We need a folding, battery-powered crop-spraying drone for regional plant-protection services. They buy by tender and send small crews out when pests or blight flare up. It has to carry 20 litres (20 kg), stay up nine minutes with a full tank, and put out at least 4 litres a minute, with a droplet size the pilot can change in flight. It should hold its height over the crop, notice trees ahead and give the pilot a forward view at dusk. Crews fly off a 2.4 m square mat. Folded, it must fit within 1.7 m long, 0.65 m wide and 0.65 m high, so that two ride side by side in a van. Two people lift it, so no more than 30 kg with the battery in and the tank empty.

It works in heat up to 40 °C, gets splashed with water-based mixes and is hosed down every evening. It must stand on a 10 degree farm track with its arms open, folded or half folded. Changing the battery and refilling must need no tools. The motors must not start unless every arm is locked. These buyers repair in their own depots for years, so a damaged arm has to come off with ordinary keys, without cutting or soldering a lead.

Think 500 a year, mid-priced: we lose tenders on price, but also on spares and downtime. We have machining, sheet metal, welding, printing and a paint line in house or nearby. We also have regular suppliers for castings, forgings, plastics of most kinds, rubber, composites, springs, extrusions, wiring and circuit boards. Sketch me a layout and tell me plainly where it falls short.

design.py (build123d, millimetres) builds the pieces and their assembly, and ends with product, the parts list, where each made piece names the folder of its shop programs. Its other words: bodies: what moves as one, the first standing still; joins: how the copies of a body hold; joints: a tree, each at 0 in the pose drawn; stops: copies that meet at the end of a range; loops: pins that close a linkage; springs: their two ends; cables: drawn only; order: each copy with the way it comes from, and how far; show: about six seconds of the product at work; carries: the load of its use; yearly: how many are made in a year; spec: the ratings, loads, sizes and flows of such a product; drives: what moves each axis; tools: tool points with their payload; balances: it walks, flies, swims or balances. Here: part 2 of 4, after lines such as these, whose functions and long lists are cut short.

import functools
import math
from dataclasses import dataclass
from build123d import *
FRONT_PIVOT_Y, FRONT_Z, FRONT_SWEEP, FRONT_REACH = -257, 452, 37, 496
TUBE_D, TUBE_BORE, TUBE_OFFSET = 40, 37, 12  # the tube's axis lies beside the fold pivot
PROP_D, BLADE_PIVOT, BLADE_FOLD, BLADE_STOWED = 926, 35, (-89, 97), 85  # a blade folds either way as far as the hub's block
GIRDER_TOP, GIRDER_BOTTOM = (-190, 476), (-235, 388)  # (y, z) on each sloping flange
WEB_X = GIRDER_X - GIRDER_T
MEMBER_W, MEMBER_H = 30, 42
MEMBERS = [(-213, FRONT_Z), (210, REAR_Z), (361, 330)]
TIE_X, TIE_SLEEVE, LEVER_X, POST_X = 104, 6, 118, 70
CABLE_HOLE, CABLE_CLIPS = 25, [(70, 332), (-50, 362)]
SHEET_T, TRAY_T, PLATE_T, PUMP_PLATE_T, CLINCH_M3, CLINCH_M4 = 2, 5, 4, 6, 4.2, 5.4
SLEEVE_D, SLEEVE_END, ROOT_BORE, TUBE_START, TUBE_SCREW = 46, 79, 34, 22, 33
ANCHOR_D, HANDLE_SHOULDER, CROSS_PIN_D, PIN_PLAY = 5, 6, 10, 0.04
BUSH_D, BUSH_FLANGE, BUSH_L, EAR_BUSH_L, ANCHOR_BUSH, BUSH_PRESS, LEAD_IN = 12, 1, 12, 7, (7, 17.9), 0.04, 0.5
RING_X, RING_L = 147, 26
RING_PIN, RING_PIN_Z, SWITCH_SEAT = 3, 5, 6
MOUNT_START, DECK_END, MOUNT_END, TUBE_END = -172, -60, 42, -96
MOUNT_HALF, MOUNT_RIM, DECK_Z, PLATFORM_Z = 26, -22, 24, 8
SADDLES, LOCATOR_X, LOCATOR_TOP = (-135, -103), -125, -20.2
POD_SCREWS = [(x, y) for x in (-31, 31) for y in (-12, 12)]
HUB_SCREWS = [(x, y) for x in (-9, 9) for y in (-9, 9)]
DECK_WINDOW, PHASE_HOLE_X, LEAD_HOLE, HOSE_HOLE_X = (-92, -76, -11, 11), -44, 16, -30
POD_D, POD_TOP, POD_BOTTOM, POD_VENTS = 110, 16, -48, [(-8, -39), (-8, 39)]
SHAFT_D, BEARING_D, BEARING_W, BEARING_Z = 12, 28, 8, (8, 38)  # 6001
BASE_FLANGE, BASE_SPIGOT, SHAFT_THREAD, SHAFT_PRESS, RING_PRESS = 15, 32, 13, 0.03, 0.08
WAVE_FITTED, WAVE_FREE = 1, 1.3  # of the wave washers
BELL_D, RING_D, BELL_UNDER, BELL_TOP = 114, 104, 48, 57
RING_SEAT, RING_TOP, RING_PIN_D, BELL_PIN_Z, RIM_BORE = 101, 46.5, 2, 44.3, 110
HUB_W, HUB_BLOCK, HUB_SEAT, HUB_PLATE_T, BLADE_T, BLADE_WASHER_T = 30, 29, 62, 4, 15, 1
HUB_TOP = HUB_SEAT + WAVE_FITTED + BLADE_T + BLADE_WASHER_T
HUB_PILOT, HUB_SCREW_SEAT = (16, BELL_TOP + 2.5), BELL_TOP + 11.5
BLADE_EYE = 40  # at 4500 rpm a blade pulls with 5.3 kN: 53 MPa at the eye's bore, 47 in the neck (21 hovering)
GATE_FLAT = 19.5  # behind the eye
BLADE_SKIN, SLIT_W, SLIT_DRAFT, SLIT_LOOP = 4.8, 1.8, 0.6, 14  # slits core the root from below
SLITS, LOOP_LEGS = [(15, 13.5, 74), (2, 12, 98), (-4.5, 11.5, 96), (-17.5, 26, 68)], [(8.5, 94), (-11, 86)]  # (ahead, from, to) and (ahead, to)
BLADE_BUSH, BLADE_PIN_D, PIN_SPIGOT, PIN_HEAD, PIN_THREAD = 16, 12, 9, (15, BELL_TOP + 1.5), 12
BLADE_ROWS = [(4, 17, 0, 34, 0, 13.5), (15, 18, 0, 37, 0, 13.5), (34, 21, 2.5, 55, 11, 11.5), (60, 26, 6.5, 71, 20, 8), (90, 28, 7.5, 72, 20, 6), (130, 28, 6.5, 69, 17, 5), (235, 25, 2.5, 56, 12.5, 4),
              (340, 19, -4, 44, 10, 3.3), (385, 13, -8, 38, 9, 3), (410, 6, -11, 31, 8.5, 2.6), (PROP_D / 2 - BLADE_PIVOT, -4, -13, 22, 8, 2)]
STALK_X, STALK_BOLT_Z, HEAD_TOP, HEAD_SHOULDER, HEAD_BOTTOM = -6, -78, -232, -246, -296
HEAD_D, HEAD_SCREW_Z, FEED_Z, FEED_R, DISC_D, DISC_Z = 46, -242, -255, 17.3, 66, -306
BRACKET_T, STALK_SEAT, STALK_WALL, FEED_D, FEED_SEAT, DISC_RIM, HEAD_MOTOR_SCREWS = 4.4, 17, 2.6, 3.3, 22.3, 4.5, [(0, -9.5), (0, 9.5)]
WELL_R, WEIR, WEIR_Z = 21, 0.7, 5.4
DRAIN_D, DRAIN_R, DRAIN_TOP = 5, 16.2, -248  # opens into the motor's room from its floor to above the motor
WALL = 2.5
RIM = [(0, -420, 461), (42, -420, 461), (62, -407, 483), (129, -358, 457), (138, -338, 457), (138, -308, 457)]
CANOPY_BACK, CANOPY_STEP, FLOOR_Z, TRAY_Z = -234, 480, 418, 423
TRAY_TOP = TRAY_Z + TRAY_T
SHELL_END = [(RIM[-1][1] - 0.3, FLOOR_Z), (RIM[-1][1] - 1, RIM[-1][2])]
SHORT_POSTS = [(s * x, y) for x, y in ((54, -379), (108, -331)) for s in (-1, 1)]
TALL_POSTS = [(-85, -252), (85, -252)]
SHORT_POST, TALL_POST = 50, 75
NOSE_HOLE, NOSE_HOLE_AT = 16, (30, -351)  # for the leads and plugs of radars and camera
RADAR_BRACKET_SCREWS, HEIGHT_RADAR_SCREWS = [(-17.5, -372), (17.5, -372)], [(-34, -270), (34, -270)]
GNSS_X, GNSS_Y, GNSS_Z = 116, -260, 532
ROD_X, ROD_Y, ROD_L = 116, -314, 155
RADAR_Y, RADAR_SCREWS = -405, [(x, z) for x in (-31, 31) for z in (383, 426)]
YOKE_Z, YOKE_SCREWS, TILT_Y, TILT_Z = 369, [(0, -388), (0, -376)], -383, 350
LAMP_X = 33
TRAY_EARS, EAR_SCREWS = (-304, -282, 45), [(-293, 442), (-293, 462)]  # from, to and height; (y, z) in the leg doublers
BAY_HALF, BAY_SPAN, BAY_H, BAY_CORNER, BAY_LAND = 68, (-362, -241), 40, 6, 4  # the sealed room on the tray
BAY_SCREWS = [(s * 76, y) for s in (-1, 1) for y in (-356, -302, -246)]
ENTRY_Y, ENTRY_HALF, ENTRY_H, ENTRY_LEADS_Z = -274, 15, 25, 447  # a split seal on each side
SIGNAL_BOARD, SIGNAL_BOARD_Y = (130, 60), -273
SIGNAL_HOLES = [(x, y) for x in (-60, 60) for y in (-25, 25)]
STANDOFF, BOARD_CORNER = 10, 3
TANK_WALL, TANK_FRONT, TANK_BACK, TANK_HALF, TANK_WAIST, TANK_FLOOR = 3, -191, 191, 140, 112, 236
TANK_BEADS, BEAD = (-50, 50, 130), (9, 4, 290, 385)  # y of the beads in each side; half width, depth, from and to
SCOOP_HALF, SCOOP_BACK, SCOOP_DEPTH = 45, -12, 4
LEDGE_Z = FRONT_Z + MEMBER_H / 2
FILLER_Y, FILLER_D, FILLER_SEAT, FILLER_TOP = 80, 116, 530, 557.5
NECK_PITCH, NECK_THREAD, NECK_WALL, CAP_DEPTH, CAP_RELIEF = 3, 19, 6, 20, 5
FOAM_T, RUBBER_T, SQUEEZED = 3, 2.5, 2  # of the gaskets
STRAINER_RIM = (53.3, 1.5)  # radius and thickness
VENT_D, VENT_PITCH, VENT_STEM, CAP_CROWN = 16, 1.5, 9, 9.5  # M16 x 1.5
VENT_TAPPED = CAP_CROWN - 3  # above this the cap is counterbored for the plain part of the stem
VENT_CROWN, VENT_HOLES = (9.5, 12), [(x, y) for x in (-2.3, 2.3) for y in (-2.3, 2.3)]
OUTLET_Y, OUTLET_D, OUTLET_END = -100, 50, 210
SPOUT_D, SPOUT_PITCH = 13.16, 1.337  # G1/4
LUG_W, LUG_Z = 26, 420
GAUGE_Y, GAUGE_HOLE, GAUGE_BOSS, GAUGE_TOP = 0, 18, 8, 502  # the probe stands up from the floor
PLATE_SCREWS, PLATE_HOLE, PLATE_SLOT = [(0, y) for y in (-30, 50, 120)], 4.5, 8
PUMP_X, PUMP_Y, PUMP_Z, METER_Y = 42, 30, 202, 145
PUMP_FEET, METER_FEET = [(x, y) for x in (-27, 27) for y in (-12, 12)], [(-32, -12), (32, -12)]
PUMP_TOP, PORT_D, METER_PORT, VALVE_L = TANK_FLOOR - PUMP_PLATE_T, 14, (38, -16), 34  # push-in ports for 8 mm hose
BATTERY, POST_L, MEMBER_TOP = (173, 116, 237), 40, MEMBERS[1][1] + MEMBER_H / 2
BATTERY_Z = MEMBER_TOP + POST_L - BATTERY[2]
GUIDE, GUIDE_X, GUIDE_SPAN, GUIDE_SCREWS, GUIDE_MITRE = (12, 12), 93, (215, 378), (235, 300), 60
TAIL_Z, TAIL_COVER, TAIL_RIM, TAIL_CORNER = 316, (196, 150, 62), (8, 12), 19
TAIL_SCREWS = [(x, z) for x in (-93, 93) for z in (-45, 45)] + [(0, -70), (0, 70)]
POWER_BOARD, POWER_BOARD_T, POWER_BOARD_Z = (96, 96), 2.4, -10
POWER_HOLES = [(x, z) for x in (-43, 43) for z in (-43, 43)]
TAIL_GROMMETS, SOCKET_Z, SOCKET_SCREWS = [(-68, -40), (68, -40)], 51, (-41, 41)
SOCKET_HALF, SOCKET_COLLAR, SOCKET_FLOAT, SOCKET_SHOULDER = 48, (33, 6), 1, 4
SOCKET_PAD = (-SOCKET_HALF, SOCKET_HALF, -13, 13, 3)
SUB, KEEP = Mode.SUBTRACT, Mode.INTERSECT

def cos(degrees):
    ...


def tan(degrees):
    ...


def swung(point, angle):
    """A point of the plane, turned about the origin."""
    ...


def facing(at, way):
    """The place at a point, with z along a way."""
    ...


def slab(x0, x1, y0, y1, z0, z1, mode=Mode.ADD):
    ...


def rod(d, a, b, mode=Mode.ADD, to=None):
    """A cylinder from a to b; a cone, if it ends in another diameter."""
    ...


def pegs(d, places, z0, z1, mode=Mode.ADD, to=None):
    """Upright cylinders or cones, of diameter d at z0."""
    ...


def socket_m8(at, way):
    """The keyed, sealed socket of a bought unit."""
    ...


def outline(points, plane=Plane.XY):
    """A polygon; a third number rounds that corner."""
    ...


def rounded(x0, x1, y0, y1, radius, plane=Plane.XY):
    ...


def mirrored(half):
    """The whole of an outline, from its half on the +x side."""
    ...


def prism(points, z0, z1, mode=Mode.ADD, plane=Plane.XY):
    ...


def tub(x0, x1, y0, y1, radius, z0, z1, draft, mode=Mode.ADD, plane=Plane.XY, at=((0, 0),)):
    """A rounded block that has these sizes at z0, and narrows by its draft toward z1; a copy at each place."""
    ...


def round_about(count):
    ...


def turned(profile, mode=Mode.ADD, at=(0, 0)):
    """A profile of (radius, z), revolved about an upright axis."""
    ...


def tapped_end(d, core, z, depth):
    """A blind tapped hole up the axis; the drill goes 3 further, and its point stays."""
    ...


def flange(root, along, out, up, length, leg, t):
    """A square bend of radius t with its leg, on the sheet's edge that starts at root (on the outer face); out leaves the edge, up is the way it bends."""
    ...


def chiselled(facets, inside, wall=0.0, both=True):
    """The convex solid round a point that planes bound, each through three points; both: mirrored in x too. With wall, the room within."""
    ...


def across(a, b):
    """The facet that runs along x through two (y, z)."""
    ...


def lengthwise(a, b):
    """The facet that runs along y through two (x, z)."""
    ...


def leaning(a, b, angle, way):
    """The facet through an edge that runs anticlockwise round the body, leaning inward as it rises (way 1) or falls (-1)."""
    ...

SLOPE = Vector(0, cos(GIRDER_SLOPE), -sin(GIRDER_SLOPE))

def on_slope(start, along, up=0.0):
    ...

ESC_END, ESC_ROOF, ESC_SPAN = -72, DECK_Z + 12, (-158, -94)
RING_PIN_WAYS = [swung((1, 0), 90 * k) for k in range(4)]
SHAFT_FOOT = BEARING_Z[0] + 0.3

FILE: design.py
def make_motor_shaft():
    r, seat, foot = SHAFT_D / 2, (SHAFT_D + SHAFT_PRESS) / 2, SHAFT_FOOT
    with BuildPart() as shaft:
        turned([(0, BELL_TOP + 2), (7.6, BELL_TOP + 2), (7.98, BELL_TOP + 1.6), (7.98, BELL_TOP), (seat, BELL_TOP), (seat, BELL_UNDER), (r, BELL_UNDER), (r, foot + 0.5), (r - 0.5, foot), (0, foot)])
        tapped_end(5, 4.2, foot, SHAFT_THREAD)
    return shaft.part


SPACER_L = BEARING_Z[1] - BEARING_Z[0] - BEARING_W


def make_bearing_spacer():
    with BuildPart() as spacer:
        turned([(6.1, 0), (7.5, 0), (7.5, SPACER_L), (6.1, SPACER_L)])
    return spacer.part


BLADE_BOLTS = [(-BLADE_PIVOT, 0), (BLADE_PIVOT, 0)]


def make_propeller_hub():
    with BuildPart() as hub:
        with BuildSketch(Plane.XY.offset(BELL_TOP)):
            SlotCenterToCenter(2 * BLADE_PIVOT, HUB_W)
        extrude(amount=HUB_SEAT - BELL_TOP)
        slab(-HUB_BLOCK / 2, HUB_BLOCK / 2, -HUB_W / 2, HUB_W / 2, HUB_SEAT, HUB_TOP)
        pegs(HUB_PILOT[0], [(0, 0)], BELL_TOP, HUB_PILOT[1], SUB)
        pegs(4.5, HUB_SCREWS, BELL_TOP, HUB_TOP, SUB)
        pegs(8, HUB_SCREWS, HUB_SCREW_SEAT, HUB_TOP, SUB)
        pegs(BLADE_PIN_D, BLADE_BOLTS, BELL_TOP, HUB_SEAT, SUB)
        pegs(PIN_HEAD[0] + 0.4, BLADE_BOLTS, BELL_TOP, PIN_HEAD[1], SUB)
    return hub.part


def make_hub_plate():
    with BuildPart() as plate:
        with BuildSketch() as sketch:
            Rectangle(2 * BLADE_PIVOT, 22)
            with Locations(BLADE_BOLTS):
                Circle(HUB_W / 2 - 1)
            fillet(sketch.vertices().filter_by(lambda v: abs(abs(v.Y) - 11) < 0.01), 8)
            SlotOverall(44, 9, mode=SUB)
            with Locations(BLADE_BOLTS):
                Circle(PIN_SPIGOT / 2, mode=SUB)
        extrude(amount=HUB_PLATE_T)
    return plate.part


PIN_TOP = HUB_TOP + HUB_PLATE_T - 0.5


def make_blade_pin():
    """Down z from its top. It is pressed into the hub from below; the bolt clamps the plate on its shoulder, and a wave washer sets the blade's friction."""
    r, seat, head, spigot = BLADE_PIN_D / 2 - 0.02, BLADE_PIN_D / 2 + 0.025, PIN_HEAD[0] / 2, PIN_SPIGOT / 2 - 0.03
    shoulder, hub, neck, foot = PIN_TOP - HUB_TOP, PIN_TOP - HUB_SEAT, PIN_TOP - PIN_HEAD[1], PIN_TOP - BELL_TOP - 0.1
    with BuildPart() as pin:
        turned([(0, 0), (spigot - 0.5, 0), (spigot, 0.5), (spigot, shoulder), (r - 0.3, shoulder), (r, shoulder + 0.3), (r, hub), (seat, hub + 0.4), (seat, neck), (head, neck), (head, foot - 0.3), (head - 0.3, foot), (0, foot)])
        tapped_end(6, 5, 0, PIN_THREAD)
    return pin.part


def blade_stations(count=41):
    """Rows at even steps along the span, on curves through the given ones that never overshoot them."""
    rates = [[(v - u) / (b[0] - a[0]) for u, v in zip(a, b)] for a, b in zip(BLADE_ROWS, BLADE_ROWS[1:])]
    slopes = [rates[0], *([2 * p * q / (p + q) if p * q > 0 else 0 for p, q in zip(a, b)] for a, b in zip(rates, rates[1:])), rates[-1]]
    for i in range(count):
        x = BLADE_ROWS[0][0] + i * (BLADE_ROWS[-1][0] - BLADE_ROWS[0][0]) / (count - 1)
        k = max(k for k, row in enumerate(BLADE_ROWS[:-1]) if row[0] <= x)
        h = BLADE_ROWS[k + 1][0] - BLADE_ROWS[k][0]
        t = (x - BLADE_ROWS[k][0]) / h
        yield [(1 + 2 * t) * (1 - t) ** 2 * a + t * (1 - t) ** 2 * h * p + t * t * (3 - 2 * t) * b + t * t * (t - 1) * h * q for a, b, p, q in zip(BLADE_ROWS[k], BLADE_ROWS[k + 1], slopes[k], slopes[k + 1])]


def aerofoil(row, hand, t, skin):
    """The point at t of the chord: on the upper skin (1), the camber line (0) or the lower skin (-1)."""
    x, ahead, up, chord, angle, thick = row
    camber = min(angle / 10, 1) * 0.16 * chord * t * (1 - t)
    half = thick * 1.3 * math.sqrt(t) * (1 - t) + 0.45 * t
    back, rise = swung((t * chord, camber + skin * half), -angle)
    return Vector(x, hand * (ahead - back), up + rise)


def root_slits(hand):
    """Slits along the span, and one that loops round the bush: none crosses the pull."""
    with BuildLine() as loop:
        corners = [(math.sqrt(SLIT_LOOP ** 2 - y ** 2), hand * y) for y, _ in LOOP_LEGS]
        ThreePointArc(corners[0], (-SLIT_LOOP, 0), corners[1])
        for corner, (y, end) in zip(corners, LOOP_LEGS):
            Line(corner, (end, hand * y))
    paths = [loop.wire(), *(Wire([Edge.make_line((start, hand * y), (end, hand * y))]) for y, start, end in SLITS)]
    with BuildPart() as slits:
        for path in paths:
            loft([Pos(0, 0, z) * Face(path.offset_2d(SLIT_W / 2 - z * tan(SLIT_DRAFT))) for z in (-BLADE_T, BLADE_T / 2)], ruled=True)
    return slits.part


def make_blade(hand):
    """Origin on the bolt, in the middle of the eye; hand 1 turns anticlockwise."""
    steps = [1, 0.8, 0.6, 0.4, 0.22, 0.1, 0.03]
    with BuildPart() as blade:
        sections = []
        for row in blade_stations():
            points = [*(aerofoil(row, hand, t, 1) for t in steps), aerofoil(row, hand, 0, 0), *(aerofoil(row, hand, t, -1) for t in reversed(steps))]
            sections.append(Face(Wire([Edge.make_spline(points, parameters=[-math.sqrt(t) for t in steps] + [0] + [math.sqrt(t) for t in reversed(steps)]), Edge.make_line(points[-1], points[0])])))
        loft(sections)
        for way in (-1, 1):
            pegs(BLADE_EYE, [(0, 0)], 0, way * BLADE_T / 2, to=BLADE_EYE - 0.4)
        add(root_slits(hand) & Pos(0, 0, -BLADE_SKIN) * blade.part, mode=SUB)
        prism([(-BLADE_EYE, -BLADE_T), (0.25 - GATE_FLAT, -BLADE_T), (-GATE_FLAT, 0), (0.25 - GATE_FLAT, BLADE_T), (-BLADE_EYE, BLADE_T)], -10, 10, SUB, Plane.XZ)
        pegs(BLADE_BUSH, [(0, 0)], -BLADE_T, BLADE_T, SUB)
    return blade.part


def make_anticlockwise_blade():
    return make_blade(1)


def make_clockwise_blade():
    return make_blade(-1)


# ---------------------------------------------------------------- spray heads
BRACKET_END, BRACKET_UNDER = -96, POD_BOTTOM - BRACKET_T


def make_spray_bracket():
    with BuildPart() as bracket:
        tub(-41, 44, -19, 19, 9, POD_BOTTOM, BRACKET_UNDER, 3)
        pegs(31.2, [(STALK_X, 0)], BRACKET_UNDER, BRACKET_END, to=30.2)
        tub(STALK_X, 25, -9.5, 9.5, 6, BRACKET_UNDER, BRACKET_END, 0.6)
        tub(STALK_X - 4, STALK_X + 4, -STALK_SEAT - 0.25, STALK_SEAT + 0.25, 1, BRACKET_UNDER, STALK_BOLT_Z - 5, 0.6)  # seats of the bolt and its nut
        pegs(23, [(STALK_X, 0)], POD_BOTTOM, BRACKET_END, SUB, 24.2)
        tub(8.4, 22, -6.5, 6.5, 2, BRACKET_END, BRACKET_UNDER + 1, 0.7, SUB)
        pegs(3.4, POD_SCREWS, POD_BOTTOM, BRACKET_UNDER, SUB)
        pegs(10, [(HOSE_HOLE_X, 0)], POD_BOTTOM, BRACKET_UNDER, SUB)
        rod(3.4, (STALK_X, -19, STALK_BOLT_Z), (STALK_X, 19, STALK_BOLT_Z), SUB)
    return bracket.part


def stalk_skin(wall=0.0):
    with BuildPart() as skin:
        with BuildSketch(Plane.XZ):
            with BuildLine():
                top, neck, flare, foot = (11.4 - wall, -56), (11.9 - wall, BRACKET_END), (22.7 - wall, HEAD_TOP + 2), (HEAD_D / 2 - wall, HEAD_SHOULDER)
                Polyline(neck, top, (0, top[1]), (0, foot[1]), foot, flare)
                ThreePointArc(flare, (15.3 - wall, -165), neck)
            make_face()
        revolve(axis=Axis.Z)
    return skin.part.solid()


def make_spray_stalk():
    with BuildPart() as stalk:
        add(stalk_skin())
        add(stalk_skin(STALK_WALL), mode=SUB)
        for d, z in ((3.4, STALK_BOLT_Z), (3.4, HEAD_SCREW_Z)):
            rod(d, (0, -25, z), (0, 25, z), SUB)
    return stalk.part


HEAD_FLOOR, HEAD_SPIGOT, HEAD_BORE = HEAD_BOTTOM + 6, 40, 28.5
HEAD_GROOVES = [(HEAD_SPIGOT, 38, HEAD_TOP - 4), (HEAD_D, HEAD_D - 1.2, HEAD_BOTTOM + 18), (HEAD_D, HEAD_D - 1.2, HEAD_BOTTOM + 10)]  # rim, root, z; the first takes an O-ring 38 x 1.5


def make_spray_housing():
    r, spigot, bore = HEAD_D / 2, HEAD_SPIGOT / 2, HEAD_BORE / 2
    with BuildPart() as housing:
        turned([(3.5, HEAD_BOTTOM), (r - 0.5, HEAD_BOTTOM), (r, HEAD_BOTTOM + 0.5), (r, HEAD_SHOULDER), (spigot, HEAD_SHOULDER), (spigot, HEAD_TOP - 0.5), (spigot - 0.5, HEAD_TOP), (bore, HEAD_TOP), (bore, HEAD_FLOOR), (3.5, HEAD_FLOOR)])
        for d, root, z in HEAD_GROOVES:
            turned([(root / 2, z), (d / 2, z), (d / 2, z + 2), (root / 2, z + 2)], SUB)
        pegs(3.4, HEAD_MOTOR_SCREWS, HEAD_BOTTOM, HEAD_FLOOR, SUB)
        turned([(0, HEAD_BOTTOM), (FEED_D / 2, HEAD_BOTTOM), (FEED_D / 2, FEED_Z + 2), (0, FEED_Z + 3)], SUB, (-FEED_R, 0))  # the liquid's way to the disc
        turned([(0, HEAD_BOTTOM), (DRAIN_D / 2, HEAD_BOTTOM), (DRAIN_D / 2, DRAIN_TOP), (0, DRAIN_TOP + 0.3 * DRAIN_D)], SUB, (DRAIN_R, 0))  # rain and wash water leave the stalk here
        slab(-r, -FEED_SEAT, -r, r, FEED_Z - 6, FEED_Z + 6, SUB)  # the elbow seals on this flat
        rod(5, (-r, 0, FEED_Z), (4 - FEED_SEAT, 0, FEED_Z), SUB)
        rod(4.2, (-r, 0, FEED_Z), (5.3 - FEED_SEAT, 0, FEED_Z), SUB)
        rod(3, (0, -21, HEAD_SCREW_Z), (0, 21, HEAD_SCREW_Z), SUB)
    return housing.part


def make_spray_disc():
    """The feed falls into a smooth well, stands as a ring behind the weir, and spills evenly all round on to the ribs."""
    r, lip = DISC_D / 2, WELL_R - WEIR
    with BuildPart() as disc:
        turned([(1.7, 0), (WELL_R + 1.6, 0), (WELL_R + 1.9, 3.4), (r, DISC_RIM), (r - 0.2, 6), (lip, WEIR_Z), (lip, WEIR_Z - 0.5), (WELL_R, WEIR_Z - 1.4), (WELL_R - 0.1, 3), (WELL_R - 1, 2.2), (5, 2.2), (4.8, 6.5), (2.5, 6.5), (2.5, 2), (1.7, 2)])
        tub(WELL_R + 2.5, r - 1.5, -0.6, 0.6, 0, WEIR_Z - 0.2, 7.6, 3, at=round_about(24))
        slab(2, 2.6, -1.6, 1.6, 2, 6.5)  # the flat of the motor's shaft
    return disc.part


# ---------------------------------------------------------------- nose
def rim_walls(angle, way):
    return [leaning(a, b, angle, way) for a, b in zip(RIM, RIM[1:])]


@functools.cache
def under_rim():
    """All that lies below the seam between canopy and nose shell."""
    with BuildPart() as below:
        prism(mirrored([(200, 380), (200, RIM[-1][2]), *((x, z) for x, _, z in RIM[3:0:-1])]), 180, 480, plane=Plane.XZ)
    return below.part.solid()


@functools.cache
def canopy_skin(wall=0.0):
    """A deck with a hump, between two raised wings that carry the antenna posts."""
    sides = [*rim_walls(5, 1), across((CANOPY_BACK, 480), (CANOPY_BACK - 3, 540)), across((0, 420 - 2 * wall), (1, 420 - 2 * wall))]
    wing_top = [((63, -396, 499), (128, -356, 486), (52, -285, 534)), ((52, -285, 534), (136, -275, 512), (52, -230, 521)), ((137, -345, 481), (137, -262, 504), (128, -345, 490))]
    with BuildPart() as skin:
        add(chiselled([*sides, *wing_top, across((-416, 494), (-285, 524)), across((-285, 524), (-230, 513)), across((-419, 488), (-412, 498))], (0, -320, 470), wall))
        wing = chiselled([*sides, *wing_top, ((61, -396, 500), (52, -285, 534), (42, -285, 524))], (95, -320, 470), wall, both=False)
        add([wing, wing.mirror(Plane.YZ)])
        add(chiselled([across((-392, 527), (-283, 533)), across((-283, 533), (-236, 520)), across((-412, 496), (-392, 527)), ((23, -392, 527), (25, -283, 533), (35, -412, 496)), sides[0], sides[-2], across((0, 480 - 2 * wall), (1, 480 - 2 * wall))], (0, -330, 510), wall))
        for side in (-1, 1):
            pegs(36 - 2 * wall, [(side * GNSS_X, GNSS_Y)], GNSS_Z - 32, GNSS_Z - wall, to=30 - 1.7 * wall)
    return skin.part.solid()


def canopy_wells():
    """(x, y, z of the spacer's top)"""
    return [(x, y, TRAY_TOP + length) for places, length in ((SHORT_POSTS, SHORT_POST), (TALL_POSTS, TALL_POST)) for x, y in places]


def over_girders():
    """The step in the canopy's rim that clears girders and forks."""
    with BuildPart() as step:
        prism([(RIM[-1][1] - 2, 400), (-180, 400), (-180, CANOPY_STEP), (RIM[-1][1] + 1, CANOPY_STEP), (RIM[-1][1] - 2, 450)], -200, 200, plane=Plane.YZ)
    return step.part.solid()


def make_canopy():
    with BuildPart() as wells:
        for x, y, z in canopy_wells():
            pegs(10.6, [(x, y)], z, z + 40, to=12)
        add(canopy_skin(WALL / 2), mode=KEEP)
    with BuildPart() as canopy:
        add(canopy_skin())
        add([canopy_skin(WALL), under_rim(), over_girders()], mode=SUB)
        add(wells.part)
        for x, y, z in canopy_wells():
            pegs(6.4, [(x, y)], z + WALL, z + 40, SUB, 7.8)
            pegs(3.4, [(x, y)], z, z + WALL, SUB)
        pegs(8.4, [(-GNSS_X, GNSS_Y), (GNSS_X, GNSS_Y)], GNSS_Z - WALL, GNSS_Z, SUB)
    return canopy.part


@functools.cache
def shell_skin(wall=0.0):
    """Two cheeks, and between them a chin that falls back behind the radar."""
    sides = [*rim_walls(12, -1), across((0, FLOOR_Z), (1, FLOOR_Z)), across((0, 490 + 2 * wall), (1, 490 + 2 * wall)), across(*((y + 3 * wall, z) for y, z in SHELL_END))]
    with BuildPart() as skin:
        add(chiselled([*sides, leaning(RIM[0], RIM[1], 40, -1)], (0, -350, 450), wall))
        cheek = chiselled([*sides, lengthwise((41, 461), (56, FLOOR_Z))], (90, -340, 450), wall, both=False)
        add([cheek, cheek.mirror(Plane.YZ)])
    return skin.part.solid()


SHELL_SCREWS = SHORT_POSTS + TALL_POSTS + RADAR_BRACKET_SCREWS + HEIGHT_RADAR_SCREWS


def make_nose_shell():
    with BuildPart() as shell:
        add(shell_skin())
        add(shell_skin(WALL), mode=SUB)
        add(under_rim(), mode=KEEP)
        prism(mirrored([(123, -312), (123, -266, 4), (106, -262, 4), (106, -232, 4)]), FLOOR_Z, FLOOR_Z + WALL)
        pegs(7.4, SHELL_SCREWS, FLOOR_Z + 1, TRAY_Z, to=7)
        pegs(3.4, SHELL_SCREWS, FLOOR_Z, TRAY_Z, SUB)
        pegs(8.4, [(-ROD_X, ROD_Y), (ROD_X, ROD_Y)], FLOOR_Z, FLOOR_Z + WALL, SUB)
        pegs(NOSE_HOLE, [NOSE_HOLE_AT], FLOOR_Z, FLOOR_Z + WALL, SUB)
    return shell.part


TRAY_BACK = MEMBERS[0][0] - MEMBER_W / 2
SIGNAL_SPACERS = [(x, SIGNAL_BOARD_Y + y) for x, y in SIGNAL_HOLES]


EAR_X = WEB_X - PLATE_T


def make_avionics_tray():
    """Its back flange is bolted to the cross member, and an ear on each side to the girder's doubler."""
    t, (front, back, high) = TRAY_T, TRAY_EARS
    with BuildPart() as tray:
        prism(mirrored([(58, -384.5, 4), (82, -365, 4), (117.5, -329, 3), (117.5, -322, 2), (107.5, -322, 3), (107.5, -306, 3), (EAR_X - 2 * t, -306), (EAR_X - 2 * t, back + 4), (111, back + 14, 6), (111, TRAY_BACK - 2 * t)]), TRAY_Z, TRAY_Z + t)
        flange((-111, TRAY_BACK - 2 * t, TRAY_Z), (1, 0, 0), (0, 1, 0), (0, 0, 1), 222, 38, t)
        for side in (-1, 1):
            flange((side * (EAR_X - 2 * t), front, TRAY_Z), (0, 1, 0), (side, 0, 0), (0, 0, 1), back - front, high, t)
            rod(CLINCH_M4, (side * TIE_X, TRAY_BACK - t, FRONT_Z), (side * TIE_X, TRAY_BACK, FRONT_Z), SUB)
            for y, z in EAR_SCREWS:
                rod(4.5, (side * (EAR_X - t), y, z), (side * EAR_X, y, z), SUB)
        pegs(3.4, SHORT_POSTS + TALL_POSTS, TRAY_Z, TRAY_Z + t, SUB)
        pegs(CLINCH_M3, RADAR_BRACKET_SCREWS + HEIGHT_RADAR_SCREWS + SIGNAL_SPACERS + BAY_SCREWS, TRAY_Z, TRAY_Z + t, SUB)
        pegs(NOSE_HOLE, [NOSE_HOLE_AT], TRAY_Z, TRAY_Z + t, SUB)
    return tray.part


def bay_bounds(grow):
    """x0, x1, y0, y1 and corner radius, so far outside the sealed room."""
    return -BAY_HALF - grow, BAY_HALF + grow, BAY_SPAN[0] - grow, BAY_SPAN[1] + grow, BAY_CORNER + grow


def entry_outline(grow=0.0):
    """(y, z) of the notch for a cable seal, from the cover's rim."""
    return [(ENTRY_Y + y, z) for y, z in mirrored([(ENTRY_HALF + grow, 0), (ENTRY_HALF - 2 + grow, ENTRY_H + grow)])]


def make_avionics_gasket():
    with BuildPart() as gasket:
        extrude(rounded(*bay_bounds(BAY_LAND)), FOAM_T)
        extrude(rounded(*bay_bounds(0)), FOAM_T, mode=SUB)
    return gasket.part

def make_avionics_cover():
    """Under the canopy, it seals board, flight controller and receivers against spray and wash water."""
    x0, x1, y0, y1, _ = bay_bounds(BAY_LAND + 1)
    with BuildPart() as cover:
        tub(x0 - 7, x1 + 7, y0, y1, 7, 0, 3, 3)
        tub(*bay_bounds(2.1), 3, BAY_H, 2)
        tub(*bay_bounds(0), 0, BAY_H - 2, 2, SUB)
        prism(entry_outline(), -2 * BAY_HALF, 2 * BAY_HALF, SUB, Plane.YZ)
        pegs(5.8, BAY_SCREWS, 0, -SQUEEZED, to=5.6)
        pegs(3.4, BAY_SCREWS, -SQUEEZED, 3, SUB)
    return cover.part


def make_radar_bracket():
    t, top, foot = SHEET_T, FLOOR_Z - 2 * SHEET_T, YOKE_Z + 2 * SHEET_T
    with BuildPart() as bracket:
        prism(mirrored([(37, foot, 3), (37, 432, 3), (25, 432, 3), (25, top - 3), (22, top - 3), (22, top)]), -RADAR_Y, -RADAR_Y - t, plane=Plane.XZ)
        flange((-22, RADAR_Y, top), (1, 0, 0), (0, 0, 1), (0, 1, 0), 44, 40, t)
        flange((-12, RADAR_Y, foot), (1, 0, 0), (0, 0, -1), (0, 1, 0), 24, 36, t)
        pegs(3.4, RADAR_BRACKET_SCREWS, FLOOR_Z - t, FLOOR_Z, SUB)
        pegs(CLINCH_M3, YOKE_SCREWS, YOKE_Z, YOKE_Z + t, SUB)
        for d, x, z in [*((CLINCH_M3, x, z) for x, z in RADAR_SCREWS), (12, 0, 394)]:
            rod(d, (x, RADAR_Y, z), (x, RADAR_Y + t, z), SUB)
    return bracket.part


def make_camera_yoke():
    t, front, back = SHEET_T, TILT_Y - 10, TILT_Y + 12
    with BuildPart() as yoke:
        slab(-10, 10, front, back, YOKE_Z - t, YOKE_Z)
        for side in (-1, 1):
            flange((side * 10, front, YOKE_Z), (0, 1, 0), (side, 0, 0), (0, 0, -1), back - front, 12, t)
            prism([(front, YOKE_Z - 12), (back, YOKE_Z - 12), (back, TILT_Z - 9, 9), (front, TILT_Z - 9, 9)], side * 12, side * 14, plane=Plane.YZ)
        pegs(3.4, YOKE_SCREWS, YOKE_Z - t, YOKE_Z, SUB)
        rod(4.3, (-15, TILT_Y, TILT_Z), (15, TILT_Y, TILT_Z), SUB)
    return yoke.part


def bare_board(size, holes, t):
    with BuildPart() as board:
        extrude(rounded(-size[0] / 2, size[0] / 2, -size[1] / 2, size[1] / 2, BOARD_CORNER), t)
        pegs(3.2, holes, 0, t, SUB)
    return board.part


def make_signal_board():
    return bare_board(SIGNAL_BOARD, SIGNAL_HOLES, 1.6)


def make_power_board():
    return bare_board(POWER_BOARD, POWER_HOLES, POWER_BOARD_T)


# ---------------------------------------------------------------- tank
TANK_BROW, TANK_CHIN = (-62, 526), (-104, LEDGE_Z)  # (y, z) at the top and the foot of the front face
BROW_UP = Vector(0, TANK_BROW[0] - TANK_CHIN[0], TANK_BROW[1] - TANK_CHIN[1]).normalized()
BROW = Plane(Vector(0, *TANK_CHIN) + BROW_UP * 12, x_dir=(1, 0, 0), z_dir=Vector(1, 0, 0).cross(BROW_UP))
BROW_SCREWS = [(-32, 0), (32, 0)]


def insert_places():
    return [*(facing((x, y, TANK_FLOOR), (0, 0, -1)) for x, y in PLATE_SCREWS), *(Location(BROW) * Pos(x, y) for x, y in BROW_SCREWS), *(facing((x, TANK_BACK, LUG_Z), (0, 1, 0)) for x in (-LEVER_X, LEVER_X))]


@functools.cache
def tank_skin(wall=0.0):
    """The head stands on the girders and the belly hangs between them. With wall, the room inside."""
    top = across(TANK_BROW, (TANK_BACK, 477))
    back = across((TANK_BACK, 400), (TANK_BACK, 480))
    head = [top, back, across(TANK_CHIN, TANK_BROW), across(GIRDER_TOP, on_slope(GIRDER_TOP, 100)), lengthwise((TANK_HALF, 440), (TANK_HALF - 2, 500)),
            ((74, *TANK_BROW), (112, *TANK_CHIN), (TANK_HALF, -78, 480)), ((92, *TANK_BROW), (120, TANK_BACK, 477), (TANK_HALF, TANK_BROW[0], 492))]
    belly = [across((0, LEDGE_Z), (1, LEDGE_Z)), across((0, LEDGE_Z), (TANK_BACK, 430)), across((TANK_BACK - 3, TANK_FLOOR), (TANK_BACK - 1.5, 420)), across((TANK_FRONT, LEDGE_Z), (TANK_FRONT + 3, 300)), across((TANK_FRONT + 3, 300), (-140, TANK_FLOOR)),
             across((0, TANK_FLOOR), (1, TANK_FLOOR)), lengthwise((TANK_WAIST, LEDGE_Z), (TANK_WAIST - 1, 270)), lengthwise((TANK_WAIST - 1, 274), (82, TANK_FLOOR)),
             ((TANK_WAIST, TANK_FRONT, 365), (TANK_WAIST, -40, 272), (50, -140, TANK_FLOOR))]
    with BuildPart() as skin:
        for facets, inside in ((head, (0, 50, 470)), (belly, (0, 0, 350))):
            body = chiselled(facets, inside, wall)
            add(body.fillet(9 - wall, body.edges()))
        slab(wall - TANK_WAIST + 1.4, TANK_WAIST - 1.4 - wall, -60, TANK_BACK - 12, 380, 458)
        fillet([edge for edge in skin.edges().filter_by(GeomType.LINE) if abs(SLOPE.dot(edge % 0)) > 0.9999 and abs(abs(edge.center().X) + wall - TANK_WAIST) < 1], 1 + wall)
        half, deep, low, high = BEAD
        for side in (-1, 1):  # beads against bulging
            rim, floor = (Plane.YZ.offset(side * x) for x in (TANK_WAIST + 1, TANK_WAIST - 0.8 - deep - wall))
            for y in TANK_BEADS:
                loft([rounded(y - w, y + w, low - w, high + w, w - 1, plane) for plane, w in ((rim, half + 5 + 1.4 * wall), (floor, half - 1 + 0.4 * wall))], ruled=True, mode=SUB)
        crown = Plane((0, *TANK_BROW), x_dir=(1, 0, 0), z_dir=Vector(1, 0, 0).cross(Vector(0, TANK_BACK - TANK_BROW[0], 477 - TANK_BROW[1])))
        loft([rounded(-SCOOP_HALF - w, SCOOP_HALF + w, -40, SCOOP_BACK - TANK_BROW[0] + w, 10 + w, crown.offset(z)) for z, w in ((1, 3 * SCOOP_DEPTH + 3 + 3.2 * wall), (-SCOOP_DEPTH - wall, 0.2 * wall))], ruled=True, mode=SUB)  # the scoop in the brow
        r = FILLER_D / 2 + 7 - wall
        turned([(0, 480), (r, 480), (r, FILLER_SEAT - wall, 4.5 - wall), (0, FILLER_SEAT - wall)], at=(0, FILLER_Y))
        fillet(skin.edges().filter_by(GeomType.ELLIPSE).filter_by(lambda edge: edge.length > FILLER_D), 4 + wall)
        for place in insert_places():  # pockets for the threaded inserts
            with BuildPart(mode=Mode.PRIVATE) as pocket:
                turned([(0, 1), (2.5 + wall, 1), (2.5 + wall, -8 - wall, wall) if wall else (2.5, -8), (0, -8 - wall)])
            add(place * pocket.part, mode=SUB)
    return skin.part.solid()


TANK_OPENINGS = [(FILLER_D - NECK_WALL, FILLER_Y, FILLER_SEAT, 1), (OUTLET_D - NECK_WALL, OUTLET_Y, TANK_FLOOR, -1)]  # diameter, y, z and the way out


def make_tank():
    with BuildPart() as tank:
        add(tank_skin())
        add(tank_skin(TANK_WALL), mode=SUB)
        for d, y, z, way in TANK_OPENINGS:
            pegs(d, [(0, y)], z, z - way * (TANK_WALL + 1), SUB)
        pegs(GAUGE_HOLE, [(0, GAUGE_Y)], TANK_FLOOR, TANK_FLOOR + 5, SUB)
    return tank.part


def make_neck(d, length, collar, mouth):
    """A threaded neck that is spin-welded into the tank; origin on the tank's face, z outward. mouth: the profile inside the land that seals."""
    r, bore, spigot = d / 2, d / 2 - NECK_WALL, (d - NECK_WALL) / 2 - 0.1
    with BuildPart() as neck:
        turned([(bore, -TANK_WALL), (spigot - 0.5, -TANK_WALL), (spigot, 0.5 - TANK_WALL), (spigot, 0), (r + collar, 0), (r + collar, 2.5), (r, 2.5), (r, length - 2), (r - 2, length), *mouth, (bore, mouth[-1][1])])
    return neck.part


def make_filler_neck():
    """The strainer's rim lies in a step, inside the seal."""
    length, (rim, t) = FILLER_TOP - FILLER_SEAT, STRAINER_RIM
    return make_neck(FILLER_D, length, 1.5, [(rim + 0.2, length), (rim + 0.2, length - t)])


def make_outlet_neck():
    length, bore = TANK_FLOOR - OUTLET_END, OUTLET_D / 2 - NECK_WALL
    return make_neck(OUTLET_D, length, 4, [(bore + 0.5, length), (bore + 0.5, length - 0.5)])


CAP_SEAT = FILLER_TOP + SQUEEZED


def make_filler_cap():
    r = FILLER_D / 2
    with BuildPart() as cap:
        turned([(r, -CAP_DEPTH), (r + 2.6, -CAP_DEPTH), (r + 2.2, 2.5, 1.5), (42, 2.5), (36, CAP_CROWN), (VENT_D / 2 + 0.35, CAP_CROWN), (VENT_D / 2 + 0.25, VENT_TAPPED), (VENT_D / 2, VENT_TAPPED), (VENT_D / 2, 0), (10.4, 0), (10.6, 7), (35, 7), (41, 0), (r, 0)])
        tub(r + 1.2, r + 4.2, -1.5, 1.5, 0, -CAP_DEPTH, 0.5, 1.2, at=round_about(36))
    return cap.part


def make_vent_knob():
    """Screws into the cap until its skirt seats, and a rib presses the washer. Air comes in by four holes, past an umbrella valve."""
    r, (under, top) = VENT_D / 2, VENT_CROWN
    with BuildPart() as knob:
        turned([(r - 1, -VENT_STEM), (r, 1 - VENT_STEM), (r, 0), (r + 0.3, 0), (r + 0.5, under), (10.5, under), (10.7, 0.8 * SQUEEZED), (12.5, 0.8 * SQUEEZED), (12.7, under), (19.5, under), (19.8, 0), (22, 0), (21.6, top, 2), (1, top), (1, under),
                (5.2, under), (5.5, -VENT_STEM)])
        pegs(1.8, VENT_HOLES, under, top, SUB)
        tub(20.6, 27, -2, 2, 1.2, 0, 9.5, 2, at=round_about(8))
    return knob.part


def make_outlet_cap():
    """From its seat, which looks up; the spout takes a G1/4 fitting."""
    r = OUTLET_D / 2
    with BuildPart() as cap:
        turned([(r, CAP_DEPTH), (r + 2.6, CAP_DEPTH), (r + 2.2, -2.5, 1.5), (9.6, -2.5), (9.3, -12), (SPOUT_D / 2, -12), (SPOUT_D / 2, 0), (r, 0)])
        tub(r + 1.2, r + 5, -1.6, 1.6, 0, CAP_DEPTH, -0.5, 1, at=round_about(12))
    return cap.part


def flat_ring(outer, inner, t):
    with BuildPart() as ring:
        turned([(inner / 2, 0), (outer / 2, 0), (outer / 2, t), (inner / 2, t)])
    return ring.part


def make_filler_gasket():
    return flat_ring(FILLER_D - 0.4, FILLER_D - 14, FOAM_T)


def make_outlet_gasket():
    """It is stretched over the filter's rim."""
    return flat_ring(OUTLET_D - 0.4, OUTLET_D - 14.6, RUBBER_T)


def make_tank_lug():
    """Screwed to the tank's back, it stands on the cross member; its slots take up the moulding's scatter."""
    t, member = PLATE_T, MEMBERS[1][0]
    with BuildPart() as lug:
        prism(mirrored([(LUG_W / 2, TANK_BACK + 2 * t), (LUG_W / 2, member + 13, 4)]), MEMBER_TOP, MEMBER_TOP + t)
        flange((-LUG_W / 2, TANK_BACK + 2 * t, MEMBER_TOP), (1, 0, 0), (0, -1, 0), (0, 0, 1), LUG_W, LUG_Z + 10 - MEMBER_TOP, t)
        for plane, width in ((Plane((0, member, MEMBER_TOP), x_dir=(0, 1, 0)), 5.5), (Plane((0, TANK_BACK, LUG_Z), x_dir=(0, 0, 1), z_dir=(0, 1, 0)), 4.5)):
            with BuildSketch(plane):
                SlotCenterToCenter(3, width)
            extrude(amount=t, mode=SUB)
    return lug.part


def make_swing_clamp():
    with BuildPart() as clamp:
        with BuildSketch():
            with Locations((22, 0)):
                SlotCenterToCenter(44, 18)
            Circle(2.75, mode=SUB)
        extrude(amount=PLATE_T)
    return clamp.part


def pump_plate_taps():
    return [(side * PUMP_X + x, PUMP_Y + y) for side in (-1, 1) for x, y in PUMP_FEET] + [(x, METER_Y + y) for x, y in METER_FEET]


def make_pump_plate():
    """The middle screw locates it; slots at the other two take up the moulding's scatter."""
    front, middle, rear = PLATE_SCREWS
    with BuildPart() as plate:
        prism(mirrored([(12, -42, 6), (77, 8, 6), (77, 54, 6), (42, 110, 10), (42, 152, 6)]), PUMP_TOP, TANK_FLOOR)
        pegs(PLATE_HOLE, [middle], PUMP_TOP, TANK_FLOOR, SUB)
        with BuildSketch(Plane.XY.offset(PUMP_TOP)):
            with Locations(front, rear):
                SlotOverall(PLATE_SLOT, PLATE_HOLE, rotation=90)
        extrude(amount=PUMP_PLATE_T, mode=SUB)
        pegs(4, pump_plate_taps(), PUMP_TOP, TANK_FLOOR, SUB)
        for d, places in ((50, [(0, 85)]), (36, [(-PUMP_X, PUMP_Y), (PUMP_X, PUMP_Y)]), (30, [(0, 0)])):
            pegs(d, places, PUMP_TOP, TANK_FLOOR, SUB)
    return plate.part


# ---------------------------------------------------------------- battery bay and tail
def make_battery_bracket():
    """Its back lies on a cross member at y = 0; it has the holes for either one."""
    t, foot = SHEET_T, BATTERY_Z + SHEET_T
    with BuildPart() as bracket:
        prism(mirrored([(99, foot), (99, 305, 6), (112, 318, 4), (112, 378, 4)]), 0, -t, plane=Plane.XZ)
        flange((-80, 0, foot), (1, 0, 0), (0, 0, -1), (0, 1, 0), 160, 36, t)
        for side in (-1, 1):
            prism([(side * 8, 210, 8), (side * 76, 210, 8), (side * 76, 300, 8), (side * 8, 300, 8)], 0, -t, SUB, Plane.XZ)
            for d, x, z in [*((CLINCH_M4, TIE_X, z) for _, z in MEMBERS[1:]), *((3.8, GUIDE_X, z) for z in GUIDE_SCREWS)]:
                rod(d, (side * x, 0, z), (side * x, t, z), SUB)
    return bracket.part


def make_battery_guide():
    """It runs up to the bay's mouth, where its mitre leads the pack in; +x is outboard."""
    half, (foot, top) = GUIDE[0] / 2, GUIDE_SPAN
    with BuildPart() as guide:
        prism([(-half, foot), (half, foot), (half, top), (-half, top - GUIDE[0] * tan(GUIDE_MITRE))], 0, -GUIDE[1], plane=Plane.XZ)
        for z in GUIDE_SCREWS:
            rod(2.7, (0, 0, z), (0, GUIDE[1], z), SUB)
    return guide.part


POWER_SPACERS = [(x, POWER_BOARD_Z + y) for x, y in POWER_HOLES]


def make_tail_plate():
    """Flat, with y upward from the cover's middle and z toward the tail."""
    tie, w, h = MEMBERS[2][1] - TAIL_Z, TAIL_COVER[0] / 2 + 1, TAIL_COVER[1] / 2 + 1
    with BuildPart() as plate:
        prism(mirrored([(w, -h, 10), (w, tie - 24, 6), (112, tie - 12, 4), (112, tie + 12, 4), (w, tie + 24, 6), (w, h, 10)]), 0, SHEET_T)
        for d, places in ((4.5, [(-TIE_X, tie), (TIE_X, tie)]), (CLINCH_M3, TAIL_SCREWS), (CLINCH_M3, POWER_SPACERS),
                          (SOCKET_SHOULDER + 2 * SOCKET_FLOAT, [(x, SOCKET_Z) for x in SOCKET_SCREWS]), (CABLE_HOLE, TAIL_GROMMETS)):
            pegs(d, places, 0, SHEET_T, SUB)
        extrude(rounded(*collar_bounds(SOCKET_FLOAT), Plane.XY.shift_origin((0, SOCKET_Z, 0))), SHEET_T, mode=SUB)
    return plate.part


def collar_bounds(grow):
    """x0, x1, y0, y1 and corner radius, so far outside the battery socket's collar."""
    w, h = (half + grow for half in SOCKET_COLLAR)
    return -w, w, -h, h, 3 + grow


def make_socket_gasket():
    """The battery socket floats on it."""
    with BuildPart() as gasket:
        extrude(rounded(*SOCKET_PAD), FOAM_T)
        extrude(rounded(*collar_bounds(0.2)), FOAM_T, mode=SUB)
        pegs(SOCKET_SHOULDER + 0.2, [(x, 0) for x in SOCKET_SCREWS], 0, FOAM_T, SUB)
    return gasket.part


def make_tail_gasket():
    """It runs inside the screws."""
    w, h = TAIL_COVER[0] / 2, TAIL_COVER[1] / 2
    with BuildPart() as gasket:
        for inset, mode in zip(TAIL_RIM, (Mode.ADD, SUB)):
            extrude(rounded(inset - w, w - inset, inset - h, h - inset, TAIL_CORNER - inset), FOAM_T, mode=mode)
    return gasket.part


def make_tail_cover():
    w, h, deep = TAIL_COVER[0] / 2, TAIL_COVER[1] / 2, TAIL_COVER[2]
    with BuildPart() as cover:
        tub(-w, w, -h, h, 10, 0, 3, 3)
        inner, outer = TAIL_RIM[1], TAIL_RIM[1] - 2.2
        tub(outer - w, w - outer, outer - h, h - outer, TAIL_CORNER - outer, 3, deep, 2.5)
        tub(inner - w, w - inner, inner - h, h - inner, TAIL_CORNER - inner, 0, deep - WALL, 2.5, SUB)
        pegs(5.8, TAIL_SCREWS, 0, -SQUEEZED, to=5.6)
        pegs(3.4, TAIL_SCREWS, -SQUEEZED, 3, SUB)
    return cover.part


# ---------------------------------------------------------------- bought parts
HEADS = {"ISO4762": {3: (5.5, 3, 2.5), 4: (7, 4, 3), 5: (8.5, 5, 4)}, "ISO7380": {3: (5.7, 1.65, 2), 4: (7.6, 2.2, 2.5), 5: (9.5, 2.75, 3), 6: (10.5, 3.3, 4)},
         "ISO10642": {5: (11.2, 0, 3)}, "ISO4026": {5: (5, 0, 2.5)}, "TAPPING": {3.5: (6.6, 2.9, 2.5)}}  # across, high, key


def hexagon(across_flats, z0, z1, mode=Mode.ADD):
    prism([swung((across_flats / math.sqrt(3), 0), 60 * k) for k in range(6)], z0, z1, mode)


@functools.cache
def screw(standard, d, length):
    head, high, key = HEADS[standard][d]
    r, tip = d / 2, d * 0.12
    tops = {"ISO4762": [(r, 0), (head / 2, 0), (head / 2, high * 0.9), (head * 0.45, high)], "ISO10642": [(r, r - head / 2), (head / 2, 0)], "ISO4026": [(r, 0)]}
    dome = [(r, 0), (head / 2, 0), (head / 2, high * 0.15), (head * 0.4, high * 0.6), (head * 0.27, high)]
    point = [(0.35, -length), (r, 0.8 * d - length)] if standard == "TAPPING" else [(r - tip, -length), (r, tip - length)]
    with BuildPart() as part:
        turned([(0, -length), *point, *tops.get(standard, dome), (0, high)])
        hexagon(key, high, high - (0.55 * high or 2), SUB)
    return part.part


@functools.cache
def nut(d, across_flats, high, collar=0.0):
    with BuildPart() as part:
        hexagon(across_flats, 0, high)
        if collar:
            pegs(across_flats * 0.94, [(0, 0)], high, high + collar)
        pegs(d, [(0, 0)], 0, high + collar, SUB)
    return part.part


@functools.cache
def round_part(*profile):
    with BuildPart() as part:
        turned(profile)
    return part.part


def box_part(w, d, h, radius=3):
    with BuildPart() as part:
        extrude(rounded(-w / 2, w / 2, -d / 2, d / 2, radius), h)
        chamfer(part.edges().group_by(Axis.Z)[-1], min(1, h / 4))
    return part.part


def wave_washer(outer, inner, t):
    """Three waves, at its free height."""
    def section(angle):
        z = (WAVE_FREE - t) * (1 - cos(3 * angle)) / 2
        return outline([(inner / 2, z), (outer / 2, z), (outer / 2, z + t), (inner / 2, z + t)], Plane.XZ.rotated((0, 0, angle)))
    with BuildPart() as washer:
        for start in range(0, 360, 60):
            loft([section(start + angle) for angle in range(0, 61, 10)])
    return washer.part


def bush(d, bore, length, flange_d=0):
    """Down z from its outer face, with a lead-in at each end; a flange stands on that face."""
    r, b = (d + BUSH_PRESS) / 2, bore / 2
    head = [(r, 0), (flange_d / 2, 0), (flange_d / 2, BUSH_FLANGE - 0.3), (flange_d / 2 - 0.5, BUSH_FLANGE)] if flange_d else [(r, 0)]
    top = head[-1][1]
    return round_part((b, top - length), (r - 0.4, top - length), (r, top - length + 0.4), *head, (b + 0.4, top), (b, top - 0.4))


def make_magnet_ring():
    """The steel runs on above the magnets, for the bell."""
    with BuildPart() as ring:
        turned([(48.5, 18), (RING_D / 2, 18), (RING_D / 2, RING_TOP), (RING_SEAT / 2 + 0.5, RING_TOP), (RING_SEAT / 2, RING_TOP - 0.5), (RING_SEAT / 2, 41.5), (48.5, 41.5)])
        for x, y in RING_PIN_WAYS:
            rod(RING_PIN_D + 0.05, (46 * x, 46 * y, BELL_PIN_Z), (RING_D * x, RING_D * y, BELL_PIN_Z), SUB)
    return ring.part


def make_cable_seal():
    with BuildPart() as seal:
        prism(entry_outline(0.4), -3, 3, plane=Plane.YZ)
        extrude(rounded(ENTRY_Y - 10, ENTRY_Y + 10, ENTRY_LEADS_Z - TRAY_TOP - 7, ENTRY_LEADS_Z - TRAY_TOP + 3, 2, Plane.YZ), 3, both=True, mode=SUB)
    return seal.part


GAUGE_SEAT = TANK_FLOOR - GAUGE_BOSS - 0.8 * SQUEEZED


def make_level_gauge():
    """From its shoulder; G1/4."""
    with BuildPart() as gauge:
        turned([(0, -12), (10, -12, 1), (10, 0), (SPOUT_D / 2, 0), (SPOUT_D / 2, 11), (4, 11), (4, GAUGE_TOP - GAUGE_SEAT, 1), (0, GAUGE_TOP - GAUGE_SEAT)])
        socket_m8((0, 0, -12), (0, 0, -1))
    return gauge.part


def make_floating_screw():
    with BuildPart() as part:
        r, shoulder = SOCKET_SHOULDER / 2, SHEET_T + SQUEEZED
        turned([(0, -shoulder - 6), (1.2, -shoulder - 6), (1.5, -shoulder - 5.7), (1.5, -shoulder), (r, -shoulder), (r, 0), (5, 0), (5, 1.6), (4.5, 2), (0, 2)])
        hexagon(2, 2, 0.2, SUB)
    return part.part


def make_e_clip():
    with BuildPart() as clip:
        turned([(2, 0), (4.5, 0), (4.5, 0.7), (2, 0.7)])
        prism([(1, -1.67), (5, -2.4), (5, 2.4), (1, 1.67)], 0, 0.7, SUB)
    return clip.part


def make_shoulder_screw():
    with BuildPart() as part:
        r = HANDLE_SHOULDER / 2 - 0.02
        turned([(0, -14), (2, -14), (2.5, -13.5), (2.5, -8), (r, -8), (r, 0), (5, 0), (5, 4), (4.5, 4.5), (0, 4.5)])
        hexagon(3, 4.5, 2, SUB)
    return part.part


def make_eye_bolt():
    with BuildPart() as bolt:
        rod(12, (-3, 0, 0), (3, 0, 0))
        pegs(5, [(0, 0)], 4, 25)
        rod(5, (-3, 0, 0), (3, 0, 0), SUB)
    return bolt.part


def grommet(hole, bore, grip, flange_d):
    r = hole / 2
    return round_part((bore / 2, 1.5), (flange_d / 2, 1.5), (flange_d / 2, 0), (r, 0), (r, -grip), (r + 0.45, -grip), (r - 0.3, -grip - 1.5), (bore / 2, -grip - 1.5))


def make_cable_clip():
    """Its back lies at x = 0; the leads go in over its tip."""
    with BuildPart() as clip:
        prism([(0, -1.5), (12.5, -1.5), (12.5, 42), (11, 42), (11, 0), (1.5, 0), (1.5, 44), (10, 44), (10, 45.5), (0, 45.5)], -8, 8, plane=Plane.XZ)
    return clip.part


def make_arm_tube(reach):
    with BuildPart() as tube:
        rod(TUBE_D, (TUBE_START, 0, 0), (reach + TUBE_END, 0, 0))
        rod(TUBE_BORE, (TUBE_START, 0, 0), (reach + TUBE_END, 0, 0), SUB)
        pegs(5.2, [(TUBE_SCREW, 0)], -TUBE_D, TUBE_D, SUB)
        pegs(5.2, [(reach + LOCATOR_X, 0)], -TUBE_D, 0, SUB)
        rod(RING_PIN + 0.1, (RING_X + RING_PIN_Z, -TUBE_D, 0), (RING_X + RING_PIN_Z, TUBE_D, 0), SUB)
    return tube.part


def make_stator():
    with BuildPart() as stator:
        turned([(18, 21), (30, 21), (32, 17.5), (43, 17.5), (45, 21), (48, 21), (48, 41), (45, 41), (43, 44.5), (32, 44.5), (30, 41), (18, 41)])
        with PolarLocations(41, 24):
            Box(16, 1.5, 100, mode=SUB)
    return stator.part


def make_speed_controller():
    """Its leads leave downward, through a gland that fills the deck's window."""
    x0, x1, y0, y1 = DECK_WINDOW
    with BuildPart() as controller:
        extrude(rounded(*ESC_SPAN, -18, 18, 3, Plane.XY.offset(DECK_Z)), ESC_ROOF - DECK_Z)
        extrude(rounded(ESC_SPAN[1] - 5, x1 + 0.7, y0 - 1.5, y1 + 1.5, 2, Plane.XY.offset(DECK_Z)), ESC_ROOF - DECK_Z)
        extrude(rounded(x0 + 0.4, x1 - 0.4, y0 + 0.4, y1 - 0.4, 3.6, Plane.XY.offset(DECK_Z)), -4)
    return controller.part


def make_arm_lamp():
    with BuildPart() as lamp:
        extrude(rounded(-21, 21, DECK_Z, 44, 6, Plane.YZ.offset(MOUNT_START - 0.2)), -19)
        chamfer(lamp.edges().group_by(Axis.X)[0], 3)
        slab(MOUNT_START - 1, MOUNT_START + 3, -4.9, 4.9, DECK_Z, DECK_Z + 5.9)
        slab(MOUNT_START + 2.5, MOUNT_START + 5, -9, 9, DECK_Z, DECK_Z + 8)
    return lamp.part


def make_disc_motor():
    with BuildPart() as motor:
        turned([(2.55, HEAD_FLOOR + 12), (2.55, HEAD_FLOOR), (14, HEAD_FLOOR), (14, HEAD_FLOOR + 39), (13, HEAD_FLOOR + 40), (0, HEAD_FLOOR + 40), (0, HEAD_FLOOR + 12)])
        pegs(3, HEAD_MOTOR_SCREWS, HEAD_FLOOR, HEAD_FLOOR + 6, SUB)
        socket_m8((0, 0, HEAD_FLOOR + 40), (0, 0, 1))
    return motor.part


def make_disc_shaft():
    with BuildPart() as shaft:
        turned([(1.5, DISC_Z + 10), (1.5, DISC_Z + 2), (2.5, DISC_Z + 2), (2.5, HEAD_FLOOR + 11.9), (0, HEAD_FLOOR + 11.9), (0, DISC_Z + 10)])
        slab(2, 3, -2, 2, DISC_Z, DISC_Z + 7, SUB)
    return shaft.part


def make_hose_elbow():
    """Its thread points to -z, its socket to +x."""
    with BuildPart() as elbow:
        turned([(0, -3.5), (2.5, -3.5), (2.5, 0), (5, 0), (5, 13), (0, 13)])
        rod(13, (-5, 0, 8), (20, 0, 8))
        rod(8, (6, 0, 8), (20, 0, 8), SUB)
        rod(3.4, (0, 0, 8), (6, 0, 8), SUB)
        pegs(3.4, [(0, 0)], -3.5, 9, SUB)
    return elbow.part


def make_hose_tee():
    with BuildPart() as tee:
        turned([(0, 10), (SPOUT_D / 2, 10), (SPOUT_D / 2, 0), (8.5, 0), (8.5, -6), (6, -6), (6, -18), (0, -18)])
        rod(15, (0, -18, -18), (0, 18, -18))
        rod(8, (0, -18, -18), (0, 18, -18), SUB)
        pegs(7, [(0, 0)], -18, 10, SUB)
    return tee.part


def make_mesh_cup(r0, r1, height, rim):
    way = math.copysign(1, height)
    with BuildPart() as cup:
        turned([(0, height), (r1, height), (r0, 0), (rim[0], 0), (rim[0], -way * rim[1]), (r0 - 1, -way * rim[1]), (r1 - 0.9, height - way * 0.8), (0, height - way * 0.8)])
        with PolarLocations(r0, 8), Locations((0, 0, height / 2)):
            Box(2 * (r0 - r1) + 4, r1 / 3, abs(height) * 0.75, mode=SUB)
    return cup.part


def make_pump():
    """Hangs under z = 0, motor toward +y."""
    axis = PUMP_Z - PUMP_TOP
    with BuildPart() as pump:
        extrude(rounded(-33, 33, -18, 18, 4), -3)
        extrude(rounded(-20, 20, axis - 21, -2, 5, Plane.XZ.offset(-22)), 44)
        rod(PORT_D, (0, -22, axis), (0, -38, axis))
        rod(PORT_D, (0, -10, axis), (0, -10, axis - 34))
        rod(8.1, (0, 10, axis), (0, 22, axis), SUB)
        pegs(4.5, PUMP_FEET, -3, 0, SUB)
        socket_m8((0, 14, axis - 21), (0, 0, -1))
    return pump.part


def make_pump_rotor():
    axis = PUMP_Z - PUMP_TOP
    with BuildPart() as rotor:
        rod(8, (0, 10.1, axis), (0, 23, axis))
        rod(44, (0, 22.5, axis), (0, 56, axis))
        chamfer(rotor.edges().group_by(Axis.Y)[-1], 3)
    return rotor.part


def make_flow_meter():
    with BuildPart() as meter:
        end, z = METER_PORT
        extrude(rounded(-38, 38, -18, -4, 4), -3)
        slab(-25, 25, -10, 10, -26, 0)
        rod(PORT_D, (-end, 0, z), (end, 0, z))
        for side in (-1, 1):
            rod(PORT_D, (side * 14, 0, -26), (side * 14, 0, -38))
            rod(8, (side * end, 0, z), (side * (end - 14), 0, z), SUB)
        pegs(4.5, METER_FEET, -3, 0, SUB)
        socket_m8((-10, 10, -12), (0, 1, 0))
    return meter.part


def make_clamping_lever():
    """Lifted, the handle turns back freely, so it needs no room all round."""
    with BuildPart() as lever:
        turned([(0, -12), (2.5, -12), (2.5, 0), (5, 0), (5, 4), (6.5, 4), (6.5, 22, 2), (0, 22)])
        prism([(0, 12), (45, 18, 2), (45, 24, 2), (0, 20)], -4, 4, plane=Plane.XZ)
    return lever.part


def make_battery_post():
    with BuildPart() as post:
        hexagon(10, 0, POST_L)
        pegs(5, [(0, 0)], -8, 0)
        pegs(5, [(0, 0)], POST_L - 12, POST_L, SUB)
    return post.part


def make_radar():
    with BuildPart() as radar:
        extrude(rounded(-27, 27, 373, 437, 4, Plane.XZ.offset(-RADAR_Y)), 14)
        chamfer(radar.edges().group_by(Axis.Y)[0], 2)
        extrude(rounded(-36, 36, 376, 433, 4, Plane.XZ.offset(-RADAR_Y)), 3)
        for x, z in RADAR_SCREWS:
            rod(3.4, (x, RADAR_Y, z), (x, RADAR_Y - 3, z), SUB)
        socket_m8((0, RADAR_Y, 394), (0, 1, 0))
    return radar.part


def make_height_radar():
    with BuildPart() as radar:
        extrude(rounded(-27, 27, -22, 22, 4), -14)
        extrude(rounded(-39, 39, -7, 7, 4), -2)
        pegs(3.4, [(x, 0) for x, _ in HEIGHT_RADAR_SCREWS], -2, 0, SUB)
        socket_m8((0, -22, -8), (0, -1, 0))
    return radar.part


CAMERA_FACE = -36


def make_camera():
    """Origin on the tilt bolt."""
    with BuildPart() as camera:
        extrude(rounded(-47, 47, -16, 16, 6, Plane.XZ.offset(12)), -CAMERA_FACE - 12)
        prism([(-13, -8), (8, -8, 7), (8, 8, 7), (-13, 8)], -12, 12, plane=Plane.YZ)
        prism([(0, -7), (20, -5), (20, -0.7), (0, 0)], -9, 9, plane=Plane.YZ)  # its heel ends the tilt
        rod(17, (0, CAMERA_FACE, 0), (0, CAMERA_FACE - 3, 0))
        rod(10, (0, CAMERA_FACE - 3, 0), (0, CAMERA_FACE - 1, 0), SUB)
        for x in (-LAMP_X, LAMP_X):
            rod(18, (x, CAMERA_FACE, 0), (x, CAMERA_FACE + 6, 0), SUB)
        rod(4.2, (-12, 0, 0), (12, 0, 0), SUB)
        socket_m8((32, -12, 0), (0, 1, 0))
    return camera.part


BATTERY_PINS, DATA_PINS = [(-17, 363), (17, 363)], (-6, 6, 360, 366)
SOCKET_TOP = TAIL_Z + SOCKET_Z + 15
